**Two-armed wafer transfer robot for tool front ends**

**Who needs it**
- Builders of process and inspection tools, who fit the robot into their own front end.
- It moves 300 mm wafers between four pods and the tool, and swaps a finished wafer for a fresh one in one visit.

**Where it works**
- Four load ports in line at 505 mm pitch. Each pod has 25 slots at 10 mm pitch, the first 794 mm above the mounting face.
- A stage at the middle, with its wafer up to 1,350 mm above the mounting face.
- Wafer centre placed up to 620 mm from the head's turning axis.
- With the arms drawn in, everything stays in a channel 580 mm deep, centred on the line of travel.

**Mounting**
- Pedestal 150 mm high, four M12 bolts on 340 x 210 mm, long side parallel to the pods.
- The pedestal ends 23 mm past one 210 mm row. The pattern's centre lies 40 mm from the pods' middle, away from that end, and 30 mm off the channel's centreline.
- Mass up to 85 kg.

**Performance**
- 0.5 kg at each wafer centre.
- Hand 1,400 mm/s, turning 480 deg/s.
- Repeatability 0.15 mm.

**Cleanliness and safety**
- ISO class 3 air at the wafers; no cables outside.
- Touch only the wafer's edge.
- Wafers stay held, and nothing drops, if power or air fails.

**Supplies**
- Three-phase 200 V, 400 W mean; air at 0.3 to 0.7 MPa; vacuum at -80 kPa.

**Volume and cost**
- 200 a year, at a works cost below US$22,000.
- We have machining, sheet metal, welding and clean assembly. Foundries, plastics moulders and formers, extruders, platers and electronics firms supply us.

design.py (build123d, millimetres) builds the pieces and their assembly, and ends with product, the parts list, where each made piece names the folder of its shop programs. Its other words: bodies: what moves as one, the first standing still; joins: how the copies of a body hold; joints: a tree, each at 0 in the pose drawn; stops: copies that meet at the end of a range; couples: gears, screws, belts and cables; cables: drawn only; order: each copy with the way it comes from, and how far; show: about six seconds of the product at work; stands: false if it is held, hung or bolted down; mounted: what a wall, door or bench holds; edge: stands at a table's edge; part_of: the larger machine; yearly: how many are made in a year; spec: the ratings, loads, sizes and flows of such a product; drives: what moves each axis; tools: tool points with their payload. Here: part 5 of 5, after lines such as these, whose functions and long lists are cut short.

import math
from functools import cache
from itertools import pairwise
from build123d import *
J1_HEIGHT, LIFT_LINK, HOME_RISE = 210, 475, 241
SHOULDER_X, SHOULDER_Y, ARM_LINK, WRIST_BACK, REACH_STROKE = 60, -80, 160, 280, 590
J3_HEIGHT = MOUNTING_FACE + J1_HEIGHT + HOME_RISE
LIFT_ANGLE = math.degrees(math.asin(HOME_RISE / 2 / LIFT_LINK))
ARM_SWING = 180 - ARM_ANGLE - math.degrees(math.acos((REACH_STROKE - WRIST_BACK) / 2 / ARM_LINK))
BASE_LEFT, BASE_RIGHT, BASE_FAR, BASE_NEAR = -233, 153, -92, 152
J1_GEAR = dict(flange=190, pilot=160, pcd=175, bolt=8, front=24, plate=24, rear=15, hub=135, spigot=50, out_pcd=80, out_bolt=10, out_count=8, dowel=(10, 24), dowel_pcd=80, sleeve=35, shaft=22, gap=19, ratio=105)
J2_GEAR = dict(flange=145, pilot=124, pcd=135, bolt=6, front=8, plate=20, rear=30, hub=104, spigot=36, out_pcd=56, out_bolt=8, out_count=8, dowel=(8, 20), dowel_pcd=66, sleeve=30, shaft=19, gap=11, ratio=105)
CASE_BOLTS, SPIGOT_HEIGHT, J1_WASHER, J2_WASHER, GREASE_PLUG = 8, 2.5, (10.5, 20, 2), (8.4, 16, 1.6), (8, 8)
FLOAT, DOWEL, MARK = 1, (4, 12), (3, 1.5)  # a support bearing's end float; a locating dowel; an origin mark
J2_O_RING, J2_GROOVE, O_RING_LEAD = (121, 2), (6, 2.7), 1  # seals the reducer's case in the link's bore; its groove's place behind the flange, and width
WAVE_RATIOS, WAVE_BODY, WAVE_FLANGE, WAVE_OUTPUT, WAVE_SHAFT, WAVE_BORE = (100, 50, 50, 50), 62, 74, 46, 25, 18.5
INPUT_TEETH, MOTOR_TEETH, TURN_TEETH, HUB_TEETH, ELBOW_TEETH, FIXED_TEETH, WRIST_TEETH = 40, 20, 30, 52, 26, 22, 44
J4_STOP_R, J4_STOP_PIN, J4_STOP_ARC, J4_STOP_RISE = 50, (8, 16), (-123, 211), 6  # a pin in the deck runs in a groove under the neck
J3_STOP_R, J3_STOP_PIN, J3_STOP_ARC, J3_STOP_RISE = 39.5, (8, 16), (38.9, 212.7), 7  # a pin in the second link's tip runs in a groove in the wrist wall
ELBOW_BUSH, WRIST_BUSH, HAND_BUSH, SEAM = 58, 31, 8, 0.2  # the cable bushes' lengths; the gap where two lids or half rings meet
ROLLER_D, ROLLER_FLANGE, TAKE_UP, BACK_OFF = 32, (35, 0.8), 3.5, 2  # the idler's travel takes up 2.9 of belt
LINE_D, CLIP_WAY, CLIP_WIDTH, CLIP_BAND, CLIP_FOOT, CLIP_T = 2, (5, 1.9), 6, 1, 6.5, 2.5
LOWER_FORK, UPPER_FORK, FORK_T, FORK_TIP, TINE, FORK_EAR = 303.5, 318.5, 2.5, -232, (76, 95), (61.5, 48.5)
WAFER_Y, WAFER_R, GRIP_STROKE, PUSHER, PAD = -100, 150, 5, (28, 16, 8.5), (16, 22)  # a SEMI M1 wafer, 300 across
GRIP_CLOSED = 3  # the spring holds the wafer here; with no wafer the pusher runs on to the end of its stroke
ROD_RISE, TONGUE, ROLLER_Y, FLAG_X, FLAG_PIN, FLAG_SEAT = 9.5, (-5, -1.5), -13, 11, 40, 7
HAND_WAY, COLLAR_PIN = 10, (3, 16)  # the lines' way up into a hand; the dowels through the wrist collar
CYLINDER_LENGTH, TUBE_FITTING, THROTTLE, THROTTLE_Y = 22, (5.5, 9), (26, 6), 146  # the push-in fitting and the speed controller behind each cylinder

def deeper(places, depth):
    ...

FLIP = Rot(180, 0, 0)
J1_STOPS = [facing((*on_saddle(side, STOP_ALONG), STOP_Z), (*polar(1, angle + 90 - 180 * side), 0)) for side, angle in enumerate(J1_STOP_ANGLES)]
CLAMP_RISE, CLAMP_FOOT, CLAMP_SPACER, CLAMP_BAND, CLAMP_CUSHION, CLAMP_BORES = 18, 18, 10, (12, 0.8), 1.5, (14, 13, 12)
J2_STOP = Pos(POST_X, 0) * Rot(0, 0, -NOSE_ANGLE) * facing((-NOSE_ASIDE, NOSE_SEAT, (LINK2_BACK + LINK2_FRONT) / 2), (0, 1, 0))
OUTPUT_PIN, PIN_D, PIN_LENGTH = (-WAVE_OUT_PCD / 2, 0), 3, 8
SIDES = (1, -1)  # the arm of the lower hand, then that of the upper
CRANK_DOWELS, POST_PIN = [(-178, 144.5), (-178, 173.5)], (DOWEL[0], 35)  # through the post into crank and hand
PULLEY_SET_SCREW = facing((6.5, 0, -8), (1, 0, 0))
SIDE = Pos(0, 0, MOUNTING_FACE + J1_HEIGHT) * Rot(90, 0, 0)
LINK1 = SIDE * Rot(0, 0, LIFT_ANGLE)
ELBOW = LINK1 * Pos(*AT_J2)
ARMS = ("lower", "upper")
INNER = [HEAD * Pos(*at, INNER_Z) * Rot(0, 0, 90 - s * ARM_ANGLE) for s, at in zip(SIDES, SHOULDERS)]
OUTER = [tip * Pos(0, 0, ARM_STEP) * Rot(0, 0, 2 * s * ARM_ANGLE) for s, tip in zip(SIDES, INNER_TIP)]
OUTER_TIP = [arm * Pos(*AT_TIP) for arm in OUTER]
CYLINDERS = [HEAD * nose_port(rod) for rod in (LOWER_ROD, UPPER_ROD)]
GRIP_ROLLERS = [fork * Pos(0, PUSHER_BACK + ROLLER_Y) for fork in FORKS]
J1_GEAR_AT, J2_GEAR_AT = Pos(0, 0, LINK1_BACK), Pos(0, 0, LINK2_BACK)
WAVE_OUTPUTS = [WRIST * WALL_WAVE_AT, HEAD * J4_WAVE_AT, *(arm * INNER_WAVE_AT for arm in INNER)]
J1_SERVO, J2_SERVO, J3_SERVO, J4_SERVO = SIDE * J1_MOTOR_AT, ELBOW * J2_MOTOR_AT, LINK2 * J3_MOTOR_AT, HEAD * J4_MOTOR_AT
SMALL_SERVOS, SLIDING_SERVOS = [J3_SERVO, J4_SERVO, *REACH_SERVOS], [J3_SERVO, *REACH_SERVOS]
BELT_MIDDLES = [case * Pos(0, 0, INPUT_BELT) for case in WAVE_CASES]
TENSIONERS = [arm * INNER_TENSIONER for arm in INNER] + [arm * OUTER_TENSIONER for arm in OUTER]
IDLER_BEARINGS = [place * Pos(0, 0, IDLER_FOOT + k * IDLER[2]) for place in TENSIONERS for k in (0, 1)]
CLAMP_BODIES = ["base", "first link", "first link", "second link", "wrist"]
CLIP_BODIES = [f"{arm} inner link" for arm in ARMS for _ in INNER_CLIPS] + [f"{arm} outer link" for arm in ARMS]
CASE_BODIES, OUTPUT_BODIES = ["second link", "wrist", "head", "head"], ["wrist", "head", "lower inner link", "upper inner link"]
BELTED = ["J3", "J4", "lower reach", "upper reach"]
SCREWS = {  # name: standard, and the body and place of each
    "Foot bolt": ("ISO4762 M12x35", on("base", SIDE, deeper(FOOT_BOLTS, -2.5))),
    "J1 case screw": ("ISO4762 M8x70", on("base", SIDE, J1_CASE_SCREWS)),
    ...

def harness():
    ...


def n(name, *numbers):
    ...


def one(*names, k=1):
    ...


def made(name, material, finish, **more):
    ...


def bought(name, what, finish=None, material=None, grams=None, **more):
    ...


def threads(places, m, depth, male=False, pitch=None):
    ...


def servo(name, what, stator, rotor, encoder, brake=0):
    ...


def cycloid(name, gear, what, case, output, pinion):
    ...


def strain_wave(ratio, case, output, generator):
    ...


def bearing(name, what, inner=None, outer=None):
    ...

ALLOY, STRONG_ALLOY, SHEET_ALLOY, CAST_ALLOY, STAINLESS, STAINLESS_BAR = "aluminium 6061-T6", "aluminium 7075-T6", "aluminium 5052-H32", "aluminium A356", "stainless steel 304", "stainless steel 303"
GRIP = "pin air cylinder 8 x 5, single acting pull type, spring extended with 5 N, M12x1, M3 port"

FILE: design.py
MADE = {
    (CAST_ALLOY, "#26292b paint"): ["Base frame"],
    (CAST_ALLOY, "white paint"): ["First link", "Second link"],
    ("ABS", "#f1f0ea plastic"): ["Broad cover", "Bulged cover", "Drum cover", "Side cover", "J3 motor cover"],
    (SHEET_ALLOY, "white paint"): ["First link lid", "Second link lid"],
    (ALLOY, "black anodised"): ["Side carrier", "Cable post", "Seal housing"],
    (ALLOY, "anodised aluminium"): ["J1 motor flange", "J2 motor flange", "J1 trunnion", "J1 bearing housing", "Elbow sleeve", "Wrist wall", "Wrist deck", "Wrist floor", "J4 motor bracket", "Bridge", "Bridge lid",
                                    "Outer plate", "J3 cap", "J3 trunnion", "Neck", "Head pan", "Head plate", "Motor hood", "Shoulder shaft", "Inner link", "Shoulder ring", "Elbow cup", "Outer link", "Elbow cap",
                                    "J3 motor plate", "Jack bar", "Tensioner block", "Idler roller", "Bearing retainer", "Wrist collar", "Lower hand base", "Upper hand base", "Crank", "Crank post"],
    (STRONG_ALLOY, "anodised aluminium"): ["Input pulley", "Elbow pulley", "Fixed pulley", "Wrist pulley", "Fork"],
    (STRONG_ALLOY, "black anodised"): ["Shoulder hub"],
    (SHEET_ALLOY, "anodised aluminium"): ["Shoulder lid", "Inner lid", "Elbow lid", "Outer lid", "Shoulder cap", "Lower hand lid", "Upper hand lid"],
    (STAINLESS, "stainless steel"): ["Connector panel", "Saddle cover", "Wrist cover", "Crank strip"],
    ("stainless steel 430", "stainless steel"): ["Fork shim"],
    (STAINLESS_BAR, "stainless steel"): ["Elbow shaft", "Wrist shaft"],
    ("acetal (POM)", "#e6d3a3 plastic"): ["Wafer pad", "Grip roller"],
    ("acetal (POM)", "black plastic"): ["Pusher", "Cable tube"],
    ("FR4", "green"): ["Battery board", "Junction board"],
}
PIECES = {k: v for (material, finish), names in MADE.items() for name in names for k, v in made(name, material, finish).items()}

for unit in (
    servo("J1", "AC servo motor 200 V 1 kW, 4.8 N m, with 24 V brake and absolute encoder", 3900, 1300, 300, 1300),
    servo("J2", "AC servo motor 200 V 750 W, 2.4 N m, with 24 V brake and absolute encoder", 1700, 550, 120, 630),
    servo("J3", "AC servo motor 200 V 100 W, 0.32 N m, with 24 V brake and absolute encoder", 290, 80, 40, 190),
    servo("J4", "AC servo motor 200 V 150 W, 0.48 N m, with absolute encoder", 360, 90, 40),
    servo("Reach", "AC servo motor 200 V 50 W, 0.16 N m, with absolute encoder", 210, 50, 40),
    cycloid("J1", J1_GEAR, "cycloidal reducer size 40, 105:1, with main bearings and oil seal", 3700, 5400, 250),
    cycloid("J2", J2_GEAR, "cycloidal reducer size 20, 105:1, with main bearings and oil seal", 1800, 2800, 150),
    strain_wave(WAVE_RATIOS[0], "J3 circular spline", "J3 flexspline", "J3 wave generator"),
    strain_wave(WAVE_RATIOS[1], "Circular spline", "Flexspline", "Wave generator"),
    bearing("J1", "sealed ball bearing 6820 C3, 100 x 125 x 13", 120, 190),
    bearing("J3", "sealed ball bearing 6812 C3, 60 x 78 x 10", 40, 65),
    bearing("Arm", "sealed angular contact ball bearing 7805-2RZ, 25 x 37 x 7, cleanroom grease, matched back to back with medium preload", 8, 13),  # clamping both rings of a pair sets it
    bearing("Idler", "BEARING 624"),
    bought("J1 oil seal", "shaft seal 35 x 52 x 7", "brown rubber", "rubber FKM", 14),
    bought("J2 oil seal", "shaft seal 30 x 42 x 6", "brown rubber", "rubber FKM", 8),
    bought("Sleeve seal", "shaft seal 60 x 80 x 8", "black rubber", "rubber FKM", 28),
    bought("Cap O-ring", "ORING 71.5x1.5"),
    bought("J2 O-ring", "ORING {}x{}".format(*J2_O_RING), material="rubber FKM"),
    *(bought(name, f"timing pulley HTD 3M, {teeth} teeth, bore 8", "aluminium", ALLOY, grams, threads=threads(deeper([PULLEY_SET_SCREW], -0.5), 3, 3))
      for name, teeth, grams in (("Motor pulley", MOTOR_TEETH, 8), ("J4 motor pulley", TURN_TEETH, 18))),
    *(bought(name, f"polyurethane timing belt HTD {size}", "black rubber", "rubber", grams)
      for name, size, grams in (("J3 belt", "501-3M-6", 7), ("J4 belt", "237-3M-6", 4), ("Reach belt", "399-3M-6", 6), ("Inner belt", "530-5M-9", 18), ("Outer belt", "500-5M-9", 17))),
    bought("Stop buffer", "urethane buffer 25 x 15 with M6 stud", "black rubber", "rubber", 18, threads=threads([Location()], 6, 7, True)),
    bought("Power socket", "box receptacle MIL-C-5015, shell 28, 37 pins, 13 A", "olive paint", ALLOY, 85),
    bought("Signal socket", "box receptacle MIL-C-5015, shell 20, 17 pins", "olive paint", ALLOY, 45),
    bought("Grip socket", "box receptacle MIL-C-5015, shell 20, 8 pins", "olive paint", ALLOY, 45),  # the encoders' plug doesn't enter it, nor its plug theirs
    bought("Grease plug", "screw plug DIN 906 M8x1", "zinc steel", "steel", 2, threads=threads([Location()], *GREASE_PLUG, True, 1)),
    bought("Air fitting", "bulkhead push-in fitting, 6 to 4 mm tube, M12x1", "nickel", "brass", 20, threads=threads([Location()], 12, 14, True, 1)),
    bought("Fitting nut", "ISO4035 M12x1"),
    bought("Earth washer", "ISO7089 M4"),
    bought("Earth nut", "ISO4032 M4"),
    bought("Belt motor washer", "ISO7089 M3"),
    bought("Motor plate washer", "ISO7089 M3"),
    bought("Head grommet", "split clamping grommet 30 for bundles of 10 to 11", "black rubber", "rubber NBR", 9),
    bought("Foot washer", "ISO7089 M12"),
    *(bought(f"{name} pin", f"ISO2338 {PIN_D}x{PIN_LENGTH}") for name in ("Output", "Elbow", "Crank", "Fork")),
    *(bought(name, "ISO2338 {}x{}".format(*size)) for name, size in (
        ("J1 dowel", J1_GEAR["dowel"]), ("J2 dowel", J2_GEAR["dowel"]), ("Locating dowel", DOWEL), ("Reach stop pin", DOWEL), ("J3 stop pin", J3_STOP_PIN), ("J4 stop pin", J4_STOP_PIN), ("Collar pin", COLLAR_PIN), ("Post pin", POST_PIN),
        ("Flag pin", (PIN_D, FLAG_PIN)))),
    bought("J1 output washer", "ISO7089 M10"),
    bought("J2 output washer", "ISO7089 M8"),
    bought("Roller screw", "shoulder screw 3 x 3, M2", "stainless steel", STAINLESS, 0.4, threads=threads([Location()], 2, 3, True)),
    *(bought(name, f"cushioned cable clamp DIN 3016, {bore} x {CLAMP_BAND[0]}, EPDM on stainless steel", "black rubber", STAINLESS, 7)
      for name, bore in zip(("Cable clamp", "Elbow cable clamp", "Wrist cable clamp"), CLAMP_BORES)),
    bought("Clamp spacer", f"spacer 4.3 x 8 x {CLAMP_SPACER}", "aluminium", ALLOY, 1),
    *(bought(f"{name} cable bush", f"flanged PTFE tube 7 x 8, {length} long", "white plastic", "PTFE", grams)
      for name, length, grams in (("Elbow", ELBOW_BUSH, 1.4), ("Wrist", WRIST_BUSH, 0.7), ("Hand", HAND_BUSH, 0.2))),
    bought("Line clip", f"nylon half clamp for a {CLIP_WAY[0]} x {LINE_D} cable, {CLIP_WIDTH} wide, screw mount", "white plastic", "PA6", 0.2),
    bought("Board spacer", "nylon spacer 3.2 x 6 x 4", "white plastic", "PA6", 0.1),
    bought("Grip valves", "manifold with two 3/2 solenoid valves, 24 V 0.35 W, push-in inlet for 4 mm tube and outlets for 2 mm", "light grey plastic", ALLOY, 45),
    bought("Grip cylinder", GRIP, "nickel", "brass", 15, threads=threads([Location()], 12, 13, True, 1) + threads([Pos(0, 0, -CYLINDER_LENGTH) * FLIP], 3, 4)),
    bought("Tube fitting", "straight push-in fitting M3 for 2 x 1.2 tube", "nickel", "brass", 1, threads=threads([Location()], 3, 3, True)),
    bought("Speed controller", "in-line low-speed flow control, meter-out, push-in for 2 x 1.2 tube, 0 to 0.02 dm3/(s bar)", "light grey plastic", "PBT-GF30", 3),
    bought("Grip rod", GRIP, "stainless steel", STAINLESS, 2, threads=threads([Pos(0, 0, 7)], 3, 5, True)),
    bought("Grip sensor", "slot photosensor, 5 mm slot, 24 V", "black plastic", "PC", 0.6),
    *(bought(name, standard, "blackened steel" if "4762" in standard or "4026" in standard else "stainless steel") for name, (standard, _) in SCREWS.items()),
):
    PIECES |= unit
PIECES["Foot bolt"]["hosted"] = True

# J3, J4, J5 and J6
CASES, OUTPUTS, GENERATORS = ([f"J3 {name.lower()}-1", *n(name, 1, 2, 3)] for name in ("Circular spline", "Flexspline", "Wave generator"))
EIGHT = range(1, 9)
BODIES = {
    "base": one("Base frame"),
    "J1 rotor": one("J1 rotor", "J1 input gear"),
    "first link": one("First link", "First link lid", "J1 reducer output", "J1 bearing housing", "J1 bearing outer ring", "J2 reducer case", "J2 O-ring", "J2 motor flange", "J2 oil seal", "J2 stator", "J2 brake", "J2 encoder",
                      "Drum cover", "Cable post", "Side carrier", "Elbow sleeve", "Side cover") + n("Stop buffer", 3)
                  + n("J1 output washer", *EIGHT) + n("J1 dowel") + n("Grease plug", 3, 4) + n("Locating dowel", 1, 2, 3, 4),
    "J2 rotor": one("J2 rotor", "J2 input gear"),
    "second link": one("Second link", "Second link lid", "J2 reducer output", "Sleeve seal", "J3 motor cover", "J3 stator", "J3 brake", "J3 encoder", "J3 belt", "J3 bearing outer ring", "Seal housing",
                       "J3 motor plate", "Jack bar", "J3 stop pin")
                   + n("Belt motor washer", 1, 2) + n("Motor plate washer", 1, 2, 3, 4) + n("J2 output washer", *EIGHT) + n("J2 dowel") + [CASES[0]],
    "J3 rotor": one("J3 rotor", "Motor pulley"),
    "J3 input": [GENERATORS[0], "Input pulley-1"],
    "wrist": one("Wrist wall", "Wrist deck", "Wrist floor", "Wrist cover", "J4 motor bracket", "Bridge", "Bridge lid", "Outer plate", "J3 cap", "Cap O-ring", "J3 trunnion", "J3 bearing inner ring",
                 "Cable tube", "Output pin", "J4 stator", "J4 encoder", "J4 belt", "J4 stop pin") + n("Locating dowel", 5, 6) + [OUTPUTS[0], CASES[1]],
    "J4 rotor": one("J4 rotor", "J4 motor pulley"),
    "J4 input": [GENERATORS[1], "Input pulley-2"],
    "head": one("Neck", "Head pan", "Head plate", "Motor hood", "Junction board", "Grip valves", "Head grommet") + one("Cable tube", "Output pin", k=2) + n("Belt motor washer", 3, 4, 5, 6) + [OUTPUTS[1], *CASES[2:]]
            + n("Locating dowel", 7, 8, 9, 10) + [copy for name in ("Board spacer", "Shoulder hub", "Reach stop pin", "Reach stator", "Reach encoder", "Reach belt") for copy in n(name, 1, 2)],
}
HAND_PIECES = [one("Wrist collar", "Lower hand base", "Lower hand lid") + n("Collar pin", 1, 2),
               one("Crank", "Crank strip", "Crank post", "Upper hand base", "Upper hand lid") + n("Crank pin", 1, 2) + n("Post pin", 1, 2)]
for k, arm in enumerate(ARMS, 1):
    elbow_pair, wrist_pair = (2 * k - 1, 2 * k), (2 * k + 3, 2 * k + 4)
    BODIES |= {
        f"{arm} reach rotor": n("Reach rotor", k) + n("Motor pulley", k + 1),
        f"{arm} reach input": [GENERATORS[k + 1], f"Input pulley-{k + 2}"],
        f"{arm} inner link": one("Inner link", "Shoulder lid", "Inner lid", "Shoulder shaft", "Shoulder cap", "Inner belt", "Elbow cup", "Fixed pulley", "Tensioner block", k=k) + n("Shoulder ring", *elbow_pair)
                             + [OUTPUTS[k + 1]] + one("Cable tube", "Output pin", k=k + 2) + n("Idler bearing inner ring", *elbow_pair) + n("Arm bearing outer ring", *elbow_pair),
        f"{arm} outer link": one("Outer link", "Elbow lid", "Outer lid", "Elbow cap", "Outer belt", "Elbow shaft", "Elbow pulley", "Elbow cable bush", "Bearing retainer", k=k) + n("Tensioner block", k + 2)
                             + n("Elbow pin", *elbow_pair) + n("Idler bearing inner ring", *wrist_pair) + n("Arm bearing inner ring", *elbow_pair) + n("Arm bearing outer ring", *wrist_pair),
        f"{arm} hand": HAND_PIECES[k - 1] + one("Wrist shaft", "Wrist pulley", "Wrist cable bush", "Hand cable bush", "Fork", "Grip cylinder", "Tube fitting", "Speed controller", k=k) + n("Arm bearing inner ring", *wrist_pair)
                       + n("Fork pin", *elbow_pair) + n("Fork shim", *elbow_pair) + n("Grip sensor", *elbow_pair) + n("Wafer pad", *range(4 * k - 3, 4 * k + 1)),
        f"{arm} pusher": one("Pusher", "Grip rod", "Roller screw", k=k) + n("Flag pin", *elbow_pair),
        f"{arm} grip roller": n("Grip roller", k),
        f"{arm} inner idler": n("Idler roller", k) + n("Idler bearing outer ring", *elbow_pair),
        f"{arm} outer idler": n("Idler roller", k + 2) + n("Idler bearing outer ring", *wrist_pair),
    }
CLAMP_COPIES = n("Cable clamp", 1, 2) + n("Elbow cable clamp", 1, 2) + n("Wrist cable clamp")
for k, (body, copy) in enumerate(zip(CLAMP_BODIES, CLAMP_COPIES), 1):
    BODIES[body] += [copy, f"Clamp spacer-{k}"]
for k, body in enumerate(CLIP_BODIES, 1):
    BODIES[body] += n("Line clip", k)
for name, (_, copies) in SCREWS.items():
    for k, (body, _) in enumerate(copies, 1):
        BODIES[body] += n(name, k)

UP, DOWN, NEAR, FAR, LEFT = [0, 0, 1], [0, 0, -1], [0, -1, 0], [0, 1, 0], [-1, 0, 0]


def hinge(name, parent, body, frame, axis, span=None):
    return {"name": name, "type": "hinge", "on": parent, "moves": body, "at": list(frame.position), "axis": axis, **({"range": [round(a, 1) for a in span]} if span else {})}


# Ranges count from the home pose. J1 runs from 31.9 below level to 138.3 above; J2 opens from 29 to 168;
# J3 levels the head with the second link anywhere from 31.9 above level to 138.3 below, and trims it; J4 stands 180 from its origin.
# Buffers lie 1 to 2 degrees beyond both ends of J1 and the folded end of J2, a stop pin acts 1.5 beyond both ends of J3,
# and stop pins 2 to 4 beyond both ends of J4, J5 and J6, which are also zeroed on them.
JOINTS = [
    hinge("J1", "base", "first link", SIDE * J1_GEAR_AT, NEAR, (-31.9 - LIFT_ANGLE, 138.3 - LIFT_ANGLE)),
    hinge("J1 motor", "base", "J1 rotor", J1_SERVO, NEAR),
    hinge("J2", "first link", "second link", ELBOW * J2_GEAR_AT, FAR, (29 - 2 * LIFT_ANGLE, 168 - 2 * LIFT_ANGLE)),
    hinge("J2 motor", "first link", "J2 rotor", J2_SERVO, FAR),
    hinge("J3", "second link", "wrist", WAVE_OUTPUTS[0], NEAR, (-31.9 - LIFT_ANGLE, 140.3 - LIFT_ANGLE)),
    hinge("J4", "wrist", "head", WAVE_OUTPUTS[1], DOWN, (-32 - 180, 300 - 180)),
]
REACH = ["J5", "J6"]
COUPLES = [{"follows": f"{j} motor", "drive": j, "ratio": gear["ratio"], "between": one(f"{j} input gear", f"{j} reducer output"), "unit": True} for j, gear in (("J1", J1_GEAR), ("J2", J2_GEAR))]
for k, (arm, j, way, back) in enumerate(zip(ARMS, REACH, (DOWN, UP), (UP, DOWN))):
    JOINTS += [
        hinge(j, "head", f"{arm} inner link", INNER[k], way, (0, ARM_SWING)),
        hinge(f"{arm} elbow", f"{arm} inner link", f"{arm} outer link", OUTER[k], back, (0, 2 * ARM_SWING)),
        hinge(f"{arm} wrist", f"{arm} outer link", f"{arm} hand", OUTER_TIP[k], way, (0, ARM_SWING)),
        {"name": f"{arm} grip", "type": "slide", "on": f"{arm} hand", "moves": f"{arm} pusher", "at": list(CYLINDERS[k].position), "axis": NEAR, "range": [0, GRIP_STROKE]},
        hinge(f"{arm} grip roller", f"{arm} pusher", f"{arm} grip roller", GRIP_ROLLERS[k], UP),
        *(hinge(f"{arm} {link} idler", f"{arm} {link} link", f"{arm} {link} idler", IDLER_BEARINGS[2 * k + first], UP) for link, first in (("inner", 0), ("outer", 4))),
    ]
    COUPLES += [
        {"follows": f"{arm} elbow", "drive": j, "ratio": HUB_TEETH / ELBOW_TEETH, "between": one("Elbow pulley", "Shoulder hub", k=k + 1), "belt": f"Inner belt-{k + 1}", "planet": True},
        {"follows": f"{arm} wrist", "drive": f"{arm} elbow", "ratio": FIXED_TEETH / WRIST_TEETH, "between": one("Wrist pulley", "Fixed pulley", k=k + 1), "belt": f"Outer belt-{k + 1}", "planet": True},
    ]
PULLEY_COPIES, BELT_COPIES = ["Motor pulley-1", "J4 motor pulley-1", "Motor pulley-2", "Motor pulley-3"], ["J3 belt-1", "J4 belt-1", "Reach belt-1", "Reach belt-2"]
SERVO_COPIES = [one("J3 stator", "J3 rotor", "J3 encoder", "J3 brake"), one("J4 stator", "J4 rotor", "J4 encoder"), *(one("Reach stator", "Reach rotor", "Reach encoder", k=k) for k in (1, 2))]
for k, (j, axis, teeth) in enumerate(zip(["J3", "J4", *REACH], (NEAR, DOWN, DOWN, UP), (MOTOR_TEETH, TURN_TEETH, MOTOR_TEETH, MOTOR_TEETH))):
    JOINTS += [hinge(f"{j} input", CASE_BODIES[k], f"{BELTED[k]} input", BELT_MIDDLES[k], axis), hinge(f"{j} motor", CASE_BODIES[k], f"{BELTED[k]} rotor", SMALL_SERVOS[k], axis)]
    COUPLES += [
        {"follows": f"{j} input", "drive": j, "ratio": -WAVE_RATIOS[k], "between": [GENERATORS[k], OUTPUTS[k]], "unit": True},
        {"follows": f"{j} motor", "drive": f"{j} input", "ratio": INPUT_TEETH / teeth, "between": [PULLEY_COPIES[k], f"Input pulley-{k + 1}"], "belt": BELT_COPIES[k]},
    ]


def put(copies, way, travel):
    return [{"put": copies, "from": list(way), "travel": travel}]


def group(name, first, steps, way, travel):
    return [{"group": name, "steps": [{"put": first}, *steps]}, *put([f"@{name}"], way, travel)]


def fasten(name, *only, sunk=0):
    """Drives the screws of this name, or those on one body, or those of these numbers; one step for each direction."""
    steps = {}
    for k, (body, place) in enumerate(SCREWS[name][1], 1):
        if not only or body in only or k in only:
            steps.setdefault(tuple(round(c, 4) + 0 for c in Plane(place).z_dir), []).append(f"{name}-{k}")
    return [step for way, copies in steps.items() for step in put(copies, way, float(SCREWS[name][0].split("x")[1]) + 2 + sunk)]


def threaded(copy):
    # A slack belt is bent through the opening and laid over its pulleys
    return [{"put": [copy], "in_place": "threaded"}]


def clamp(k, way, travel):
    """It is opened, closed round the harness and screwed down on its spacer."""
    return put(n("Clamp spacer", k), way, travel) + put([CLAMP_COPIES[k - 1]], way, travel) + fasten("Clamp screw", k)


def line_clips(body):
    """The hand's lines are drawn through the link, and clipped with slack toward each joint."""
    return put([f"Line clip-{k}" for k, on_body in enumerate(CLIP_BODIES, 1) if on_body == body], DOWN, 25) + fasten("Line clip screw", body)


def wave_drive(k, way):
    """A strain wave reducer with its pulley, and the screws of its case."""
    steps = put(n("Input pulley", k + 1), way, 12) + fasten("Input set screw", k + 1) + put(n("Cable tube", k + 1), [-c for c in way], 42)
    return group(f"{BELTED[k]} reducer", [CASES[k], OUTPUTS[k], GENERATORS[k]], steps, way, 70) + fasten("Reducer screw", *range(6 * k + 1, 6 * k + 7))


def belt_motor(k):
    """A reach motor, put in with its pulley on; its belt is laid on from below."""
    steps, pair = put([PULLEY_COPIES[k]], DOWN, 25) + fasten("Motor set screw", k + 1), (2 * k - 1, 2 * k)
    return group(f"{BELTED[k]} motor", SERVO_COPIES[k], steps, UP, 35) + put(n("Belt motor washer", *pair), UP, 5) + fasten("Belt motor screw", *pair) + threaded(BELT_COPIES[k])


def j3_motor():
    """The belt goes in at the window and over both pulleys' free ends. The jack screw draws it up until a plucked span gives the belt maker's pitch; then the plate is clamped."""
    motor = (put(SERVO_COPIES[0], FAR, 30) + put(n("Belt motor washer", 1, 2), FAR, 5) + fasten("Belt motor screw", 1, 2) + put([PULLEY_COPIES[0]], NEAR, 25) + fasten("Motor set screw", 1))
    return (group("J3 motor", one("J3 motor plate"), motor, FAR, 35) + threaded(BELT_COPIES[0]) + group("jack", one("Jack bar"), fasten("Jack screw"), FAR, 15) + fasten("Jack bar screw")
            + put(n("Motor plate washer", 1, 2, 3, 4), FAR, 10) + fasten("Motor plate screw"))


def tensioner(k):
    """The block, with its screws left loose."""
    pair = 2 * k - 1, 2 * k
    set_screws = fasten("Long tension set screw", *pair) if k < 3 else fasten("Tension set screw", *(number - 4 for number in pair))
    return put(n("Tensioner block", k), DOWN, 30) + fasten("Tensioner screw", *pair) + set_screws


def idler(k):
    """It goes in behind the meshed belt; the set screws then tension the belt and the block is clamped."""
    rings = [step for number in (2 * k - 1, 2 * k) for step in put(one("Idler bearing inner ring", "Idler bearing outer ring", k=number), UP, 12)]
    frame = Plane(TENSIONERS[k - 1])
    screw = fasten("Idler screw", k) if k > 2 else [{"put": n("Idler screw", k), "path": [[0, 0, -20], list(ARM_LINK * frame.x_dir)]}]  # over the head plate
    return [{"group": f"idler {k}", "steps": [{"put": n("Idler roller", k)}, *rings]}, {"put": [f"@idler {k}"], "path": [list(-BACK_OFF * frame.y_dir), [0, 0, -20]]}, *screw]


def bearing_pair(first):
    return [step for k in (first, first + 1) for step in put(one("Arm bearing inner ring", "Arm bearing outer ring", k=k), UP, 20)]


def hand_fittings(k):
    # The pusher can't turn between the ledges, so the rod is turned into it by its flats.
    hand, pair = f"{ARMS[k - 1]} hand", (2 * k - 1, 2 * k)
    pusher = put(n("Flag pin", *pair), FAR, 10) + put(n("Grip roller", k), UP, 5) + put(n("Roller screw", k), UP, 8)
    return (put(n("Hand cable bush", k), UP, 25) + put(n("Grip sensor", *pair), UP, 15) + fasten("Sensor screw", hand) + put(n("Speed controller", k), UP, 15) + fasten("Speed controller screw", hand)
            + group(f"cylinder {k}", one("Grip cylinder", "Grip rod", k=k), put(n("Tube fitting", k), FAR, 6), NEAR, 50) + group(f"pusher {k}", n("Pusher", k), pusher, NEAR, 50) + put(n("Fork pin", *pair), UP, 8))


def fork_and_lid(k):
    """The lid goes on last, when the lines are plugged and the grip's speed is set."""
    hand, pads = f"{ARMS[k - 1]} hand", put(n("Wafer pad", *range(4 * k - 3, 4 * k + 1)), UP, 5)
    return (put(n("Fork shim", 2 * k - 1, 2 * k), UP, 10) + group(f"fork {k}", n("Fork", k), pads + fasten("Pad screw", hand), UP, 15) + fasten("Fork screw", hand)
            + put(one(f"{hand.capitalize()} lid"), UP, 5) + fasten("Hand lid screw", hand))


def belted_pulley(name, belt, k):
    """The endless belt is laid on its pulley's flange, and both go into the open link together."""
    return group(f"{name.lower()} {k}", n(name, k), put(n(belt, k), UP, 12), DOWN, 20)


def wrist_shaft(k):
    return group(f"wrist shaft {k}", n("Wrist shaft", k), put(n("Wrist cable bush", k), UP, WRIST_BUSH + 2), UP, 25)


def outer_arm(k):
    """It is lowered with its belt in it and its underside open, so that the slack loop is seen and held round the fixed pulley."""
    body, first = f"{ARMS[k - 1]} outer link", 9 * k
    steps = (bearing_pair(2 * k + 3) + put(n("Bearing retainer", k), UP, 5) + fasten("Retainer screw", body) + wrist_shaft(k) + tensioner(k + 2) + belted_pulley("Wrist pulley", "Outer belt", k)
             + fasten("Wrist pulley screw", f"{ARMS[k - 1]} hand") + put(n("Elbow lid", k), DOWN, 10) + fasten("Arm lid screw", *range(first, first + 3)))
    return (group(body, n("Outer link", k), steps, UP, 45) + fasten("Elbow screw", body) + put(n("Elbow cable bush", k), UP, 62) + line_clips(body) + idler(k + 2)
            + put(n("Outer lid", k), list(Plane(OUTER[k - 1]).x_dir), 150) + fasten("Arm lid screw", *range(first + 3, first + 9)) + put(n("Elbow cap", k), UP, 5) + fasten("Elbow cap screw", body))


def whole_arm(k):
    """Built at the bench with both belts, and lowered onto the hub with no lid or ring in the way; these come in from the sides when the belt is tensioned."""
    body, pair, frame = f"{ARMS[k - 1]} inner link", (2 * k - 1, 2 * k), Plane(INNER[k - 1])
    steps = (bearing_pair(2 * k - 1) + group(f"elbow shaft {k}", n("Elbow shaft", k), put(n("Elbow pin", *pair), UP, 6), UP, 25) + put(n("Fixed pulley", k), UP, 30) + fasten("Fixed pulley screw", body)
             + tensioner(k) + belted_pulley("Elbow pulley", "Inner belt", k) + fasten("Elbow pulley screw", f"{ARMS[k - 1]} outer link") + outer_arm(k) + line_clips(body))
    front, rear = [list(25 * frame.x_dir), list(120 * (frame.x_dir - SIDES[k - 1] * frame.y_dir))], [list(-60 * frame.x_dir)]  # round the motor hood; under the other arm's ring
    closing = [{"put": [copy], "path": [[0, 0, -8], *way]} for copy, way in zip(one("Inner lid", "Shoulder lid", k=k) + n("Shoulder ring", *pair), (front, rear) * 2)]
    shaft = group(f"shoulder shaft {k}", n("Shoulder shaft", k), put(n("Output pin", k + 2), DOWN, 6), UP, 30)
    return (shaft + group(f"{ARMS[k - 1]} arm", n("Inner link", k), steps, UP, 45) + fasten("Shoulder screw", body) + idler(k) + closing + fasten("Ring screw", body, sunk=5)
            + fasten("Arm lid screw", body) + put(n("Elbow cup", k), DOWN, 10) + fasten("Cup screw", body, sunk=10) + put(n("Shoulder cap", k), UP, 5) + fasten("Shoulder cap screw", body))


def normal(place):
    return list(Plane(place).z_dir)


J1_REDUCER, J2_REDUCER = (one(f"{j} reducer case", f"{j} reducer output", f"{j} input gear") for j in ("J1", "J2"))
# The dowels are pressed into these two reducers at the bench, with the output's back on the anvil.
# The harness is laid in the second link at the bench, before its clamp and lid; its ends are drawn through the joints as these are built,
# and get their plugs before the other clamps, lids and covers go on. It has no steps of its own
# The motor flanges of J1 and J2, and the J2 motor's screws, go in with liquid gasket, and an O-ring seals the J2 reducer in the link;
# each reducer is filled at its lower port until grease leaves the upper.
ORDER = [
    {"put": one("Base frame")},
    *(step for k, place in enumerate(J1_STOPS, 1) for step in put(n("Stop buffer", k), normal(SIDE * place), 10)),
    *put(one("Saddle cover"), [-0.5, 0, 0.866], 60), *fasten("Saddle cover screw"),
    # J1
    *group("J1 reducer", J1_REDUCER, put(one("J1 dowel"), NEAR, 14), FAR, 75),
    {"group": "first link", "steps": [{"put": one("First link")}, *put(one("J1 bearing housing"), NEAR, 10), *fasten("Housing screw"), *put(one("J1 bearing inner ring", "J1 bearing outer ring"), NEAR, 15),
                                      *put(n("Locating dowel", 1, 2), NEAR, 8)]},
    # the reducer stands drawn back in the cheek's bore while the link is lowered, and is then pushed home
    {"put": ["@first link"], "from": UP, "travel": 250, "aside": {copy: [0, J1_GEAR["dowel"][1] / 2 + 2, 0] for copy in J1_REDUCER + one("J1 dowel")}},
    *put(n("J1 output washer", *EIGHT), NEAR, 10), *fasten("J1 output screw"),
    *group("J1 flange", one("J1 motor flange"), put(one("J1 oil seal"), NEAR, 30), FAR, 40), *fasten("J1 case screw"),
    *put(one("J1 stator", "J1 rotor", "J1 brake", "J1 encoder"), FAR, 50), *fasten("J1 motor screw"), *put(n("Grease plug", 1, 2), FAR, 10),
    *put(one("J1 trunnion"), NEAR, 45), *fasten("Trunnion screw"),
    # J2 and J3
    *group("J2 reducer", J2_REDUCER, put(one("J2 dowel"), NEAR, 12) + put(one("J2 O-ring"), FAR, 30), NEAR, 70), *fasten("J2 case screw"),
    *group("J2 flange", one("J2 motor flange"), put(one("J2 oil seal"), NEAR, 10), FAR, 15), *fasten("J2 flange screw"),
    *put(one("J2 stator", "J2 rotor", "J2 brake", "J2 encoder"), FAR, 40), *fasten("J2 motor screw"), *put(n("Grease plug", 3, 4), FAR, 10),
    *group("second link", one("Second link"), [
        *put(one("J3 stop pin"), FAR, 12), *wave_drive(0, NEAR), *j3_motor(), *clamp(4, FAR, 60),
        *put(one("Second link lid"), FAR, 10), *fasten("Link lid screw", "second link")], NEAR, 160),
    *put(n("J2 output washer", *EIGHT), NEAR, 10), *fasten("J2 output screw"), *group("seal", one("Seal housing"), put(one("Sleeve seal"), NEAR, 10), NEAR, 10), *fasten("Seal housing screw"),
    *group("post", one("Cable post"), put(n("Stop buffer", 3), normal(LINK1 * J2_STOP), 10) + put(n("Locating dowel", 3, 4), NEAR, 8), NEAR, 70), *put(one("Side carrier"), NEAR, 20), *fasten("Post screw"),
    *put(one("Elbow sleeve"), NEAR, 35), *fasten("Sleeve screw"), *clamp(3, NEAR, 15),
    # wrist and J4
    *group("wall", one("Wrist wall"), put(n("Locating dowel", 5, 6), NEAR, 8) + put(n("Output pin", 1), NEAR, 10), FAR, 12), *fasten("Output screw", "wrist"), *clamp(5, FAR, 15),
    *group("deck", one("Wrist deck"), [
        *put(one("J4 stop pin"), UP, 12), *wave_drive(1, DOWN),
        *group("J4 motor", one("J4 motor bracket"), [*put(SERVO_COPIES[1], DOWN, 30), *fasten("J4 motor screw"), *put([PULLEY_COPIES[1]], UP, 30), *fasten("Motor set screw", 2)], DOWN, 20),
        *fasten("Bracket screw"), *threaded(BELT_COPIES[1])], UP, 130),
    *fasten("Deck screw"), *put(one("Wrist floor"), DOWN, 10), *fasten("Wrist floor screw"),
    *put(one("Bridge"), NEAR, 70), *fasten("Bridge bolt"),
    # the bearing centres the outer plate before this is screwed to the bridge
    *group("cap", one("J3 cap"), [
        *put(one("Cap O-ring"), FAR, 8), *put(one("Outer plate"), FAR, 15), *fasten("Cap screw"),
        *group("trunnion", one("J3 trunnion"), put(one("J3 bearing inner ring", "J3 bearing outer ring"), FAR, 12), FAR, 18), *fasten("Cap face screw")], NEAR, 30),
    *fasten("Outer plate screw"), *put(one("Bridge lid"), UP, 10), *fasten("Bridge lid screw"),
    # head, J5 and J6
    *group("neck", one("Neck"), put(n("Locating dowel", 7, 8), UP, 8) + put(n("Output pin", 2), DOWN, 10), UP, 10), *fasten("Output screw", "head"),
    *group("pan", one("Head pan"), put(n("Locating dowel", 9, 10), UP, 8), UP, 10), *fasten("Pan screw"), *put(one("Head grommet"), UP, 15),
    *group("head plate", one("Head plate"), [
        *(step for k in (2, 3) for step in group(f"hub {k - 1}", n("Shoulder hub", k - 1), put(n("Reach stop pin", k - 1), UP, 10) + wave_drive(k, DOWN), UP, 25)), *fasten("Hub screw"), *belt_motor(2), *belt_motor(3),
        *put(n("Board spacer", 1, 2), UP, 5), *put(one("Junction board"), UP, 70), *fasten("Junction board screw"), *put(one("Grip valves"), UP, 70), *fasten("Valve screw")], UP, 30),
    *fasten("Head plate screw"), *put(one("Motor hood"), UP, 65), *fasten("Motor hood screw"),
    # arms and hands
    *whole_arm(2), *whole_arm(1),
    *group("crank", one("Crank"), put(n("Crank pin", 1, 2), DOWN, 12), UP, 15), *fasten("Crank screw"), *put(one("Crank strip"), UP, 5), *fasten("Strip screw"),
    *group("collar", one("Wrist collar"), put(n("Collar pin", 1, 2), UP, 15), UP, 15), *group("lower hand", one("Lower hand base"), hand_fittings(1), UP, 15), *fasten("Collar screw", sunk=5), *fork_and_lid(1),
    *group("crank post", one("Crank post"), put(n("Post pin", 1, 2), UP, 32), UP, 10),
    *group("upper hand", one("Upper hand base"), hand_fittings(2), UP, 20), *fasten("Post bolt"), *fork_and_lid(2),
    # harness ends and covers
    *put(one("Battery board"), NEAR, 10), *fasten("Battery board screw"), *clamp(1, NEAR, 10),
    *clamp(2, FAR, 60), *put(one("First link lid"), FAR, 10), *fasten("Link lid screw", "first link"), *put(one("J3 motor cover"), FAR, 100), *fasten("Motor cover screw"),
    *group("panel", one("Connector panel"), [
        *put(one("Power socket", "Signal socket", "Grip socket"), LEFT, 20), *fasten("Socket screw"), *put(n("Air fitting", 1, 2), LEFT, 20), *put(n("Fitting nut", 1, 2), [1, 0, 0], 20),
        *put(one("Earth washer"), LEFT, 5), *fasten("Earth screw"), *put(one("Earth nut"), [1, 0, 0], 10)], LEFT, 25), *fasten("Panel screw"),
    *put(one("Wrist cover"), FAR, 160), *fasten("Wrist cover screw"), *put(one("Drum cover"), FAR, 150), *fasten("Drum screw"), *put(one("Side cover"), NEAR, 40), *fasten("Side cover screw"),
    *put(one("Broad cover"), NEAR, 100), *put(one("Bulged cover"), FAR, 250), *fasten("Base cover screw"),
    # on the pedestal
    *({"put": n(name, *pair), "path": [[0, 0, rise], [0, out, 0]]} for name, rise in (("Foot washer", 5), ("Foot bolt", 36)) for pair, out in (((1, 3), 200), ((2, 4), -80))),
]


def lift(across, rise):
    """J1, J2 and J3 for a level head this far beside and above its home."""
    x, z = across, HOME_RISE + rise
    spread = math.degrees(math.acos(math.hypot(x, z) / 2 / LIFT_LINK))
    j1, j2 = math.degrees(math.atan2(z, x)) - spread - LIFT_ANGLE, 180 - 2 * spread - 2 * LIFT_ANGLE
    return {"J1": round(j1, 1), "J2": round(j2, 1), "J3": round(j2 - j1, 1)}


product = {
    "name": "Six-axis twin-arm wafer transfer robot",
    "yearly": 200,
    "pieces": PIECES,
    "bodies": BODIES,
    "joins": [[*one(a, b), "press"] for a, b in (
        ("J1 bearing outer ring", "J1 bearing housing"), ("J3 bearing inner ring", "J3 trunnion"), ("J4 stop pin", "Wrist deck"), ("J3 stop pin", "Second link"),
        ("J1 oil seal", "J1 motor flange"), ("J2 oil seal", "J2 motor flange"), ("Sleeve seal", "Seal housing"))]
    + [[f"Output pin-{k}", copy, "press"] for k, copy in enumerate(one("Wrist wall", "Neck") + n("Shoulder shaft", 1, 2), 1)]
    + [[f"Fork pin-{k}", "Lower hand base-1" if k < 3 else "Upper hand base-1", "press"] for k in range(1, 5)]
    + [[*one(f"{joint} cable bush", f"{joint} shaft", k=k), "press"] for joint in ("Elbow", "Wrist") for k in (1, 2)]
    + [[f"Hand cable bush-{k}", f"{arm.capitalize()} hand base-1", "press"] for k, arm in enumerate(ARMS, 1)]
    + [[*one(f"{j} dowel", f"{j} reducer output"), "press"] for j in ("J1", "J2")]
    + [[f"Locating dowel-{2 * k + j}", f"{name}-1", "press"] for k, name in enumerate(("First link", "Cable post", "Wrist wall", "Neck", "Head pan")) for j in (1, 2)]
    + [[f"Elbow pin-{k}", f"Elbow shaft-{(k + 1) // 2}", "press"] for k in range(1, 5)]
    + [[f"{name} pin-{k}", f"{piece}-1", "press"] for name, piece in (("Collar", "Wrist collar"), ("Crank", "Crank"), ("Post", "Crank post")) for k in (1, 2)]
    + [[*one("Reach stop pin", "Shoulder hub", k=k), "press"] for k in (1, 2)]
    + [[f"Flag pin-{k}", f"Pusher-{(k + 1) // 2}", "press"] for k in range(1, 5)]
    + [[f"Idler bearing outer ring-{k}", f"Idler roller-{(k + 1) // 2}", "press"] for k in EIGHT],
    "joints": JOINTS,
    "couples": COUPLES,
    "stops": [{"joint": f"{arm} grip", "at": at, "between": one("Grip rod", "Grip cylinder", k=k)} for k, arm in enumerate(ARMS, 1) for at in (0, GRIP_STROKE)],
    # Torques: the motor's through its gearing at 75 to 80 %, or the reducer's limit where that is less.
    # Grips: the spring holds the wafer with 5 N, also without air or power; 0.3 MPa opens it with 6 N to spare, 0.5 MPa with 15.
    "drives": [
        {"joint": "J1", "by": one("J1 stator", "J1 rotor"), "rated": 400, "peak": 1000, "speed": 170, "brake": True},
        {"joint": "J2", "by": one("J2 stator", "J2 rotor"), "rated": 167, "peak": 412, "speed": 300, "brake": True},
        {"joint": "J3", "by": SERVO_COPIES[0][:2], "rated": 48, "peak": 70, "speed": 180, "brake": True},
        {"joint": "J4", "by": SERVO_COPIES[1][:2], "rated": 25, "peak": 44, "speed": 540},
        *({"joint": j, "by": copies[:2], "rated": 12, "peak": 34, "speed": 290} for j, copies in zip(REACH, SERVO_COPIES[2:])),
        *({"joint": f"{arm} grip", "by": one("Grip cylinder", "Grip rod", k=k), "rated": 5, "peak": 15, "speed": 50} for k, arm in enumerate(ARMS, 1)),
    ],
    "tools": [{"on": f"Fork-{k}", "at": [0, WAFER_Y, J3_HEIGHT + z], "payload_kg": 0.5} for k, z in ((1, LOWER_FORK), (2, UPPER_FORK))],
    # The controller's cabinet holds the six drivers and the two-channel stop circuit, which cuts motor power and lets the brakes close.
    # Rails: 200 V motor phases from the drivers, by the power socket: J1 6 A (18 A peak, three pins a phase), J2 4.4 A (13 A), J4 1.5 A (5 A), the others 1 A (3.5 A).
    #        24 V 1.6 A for the brakes of J1, J2 and J3, in their motors' power cables.
    #        5 V 0.9 A for the six encoders, by the signal socket and the battery board; its 3.6 V lithium cell keeps their turn counts.
    #        24 V 0.1 A for both grip valves and the four grip sensors, by the grip socket and the junction board.
    # A valve that is switched on opens its grip. A hand's two beams are both shut when it is open, both clear when it is empty, and differ when it holds a wafer.
    # Each motor has one black power cable from the power socket and one grey encoder cable from the battery board.
    # Inside the robot these are bundles of thin-walled ETFE wires in braided sleeves, which twist more freely than a jacketed cable.
    # The controller fuses each rail and its drivers guard the motors against overload; a resistor and a diode guard the cell against shorts and charging.
    # The green wire joins the earth stud to the power socket, and a core in each power cable earths its motor and the link that this is bolted to.
    # Blue tubes bring 0.3 to 0.7 MPa of air to the valves, and 2 x 1.2 ones lead on through each hand's speed controller to its cylinder. The valves vent under the motor hood.
    # The spring keeps 0.12 MPa on the piston's 43 mm2, so a needle set to 0.002 dm3/(s bar) lets 2.2 cm3/s out and closes the grip at 50 mm/s.
    # The white tube from the second fitting, at -80 kPa, ends there; it draws their exhaust, and through the hollow shoulders and elbows the belts' dust.
    "cables": harness(),
    "order": ORDER,
    "show": [
        {"move": lift(-410, 0), "seconds": 0.7},
        {"move": lift(-767.5, 0), "seconds": 0.6},
        {"move": {"J5": round(ARM_SWING, 1)}, "seconds": 0.9},
        {"move": {**lift(-767.5, 10), "lower grip": GRIP_CLOSED}, "seconds": 0.3},
        {"move": {"J5": 0}, "seconds": 0.9},
        {"move": lift(0, 703.8), "seconds": 0.9},
        {"move": {**lift(767.5, 300), "J4": -180}, "seconds": 1},
        {"move": {"J6": round(ARM_SWING, 1)}, "seconds": 0.9},
        {"move": {**lift(767.5, 310), "upper grip": GRIP_CLOSED}, "seconds": 0.3},
        {"move": {"J6": 0}, "seconds": 0.9},
        {"move": lift(410, 0), "seconds": 0.9},
        {"move": {**lift(0, 0), "J4": 0, "lower grip": 0, "upper grip": 0}, "seconds": 1},
    ],
    "stands": False,
    "mounted": one("Base frame") + n("Foot bolt", 1, 2, 3, 4),
    "edge": [1, 0, BASE_RIGHT],
    "part_of": "wafer handling front end, on its pedestal",
    "spec": {"grams": 74000, "volts": 200, "watts": 400},  # the mean draw in work, about 0.4 kVA
}
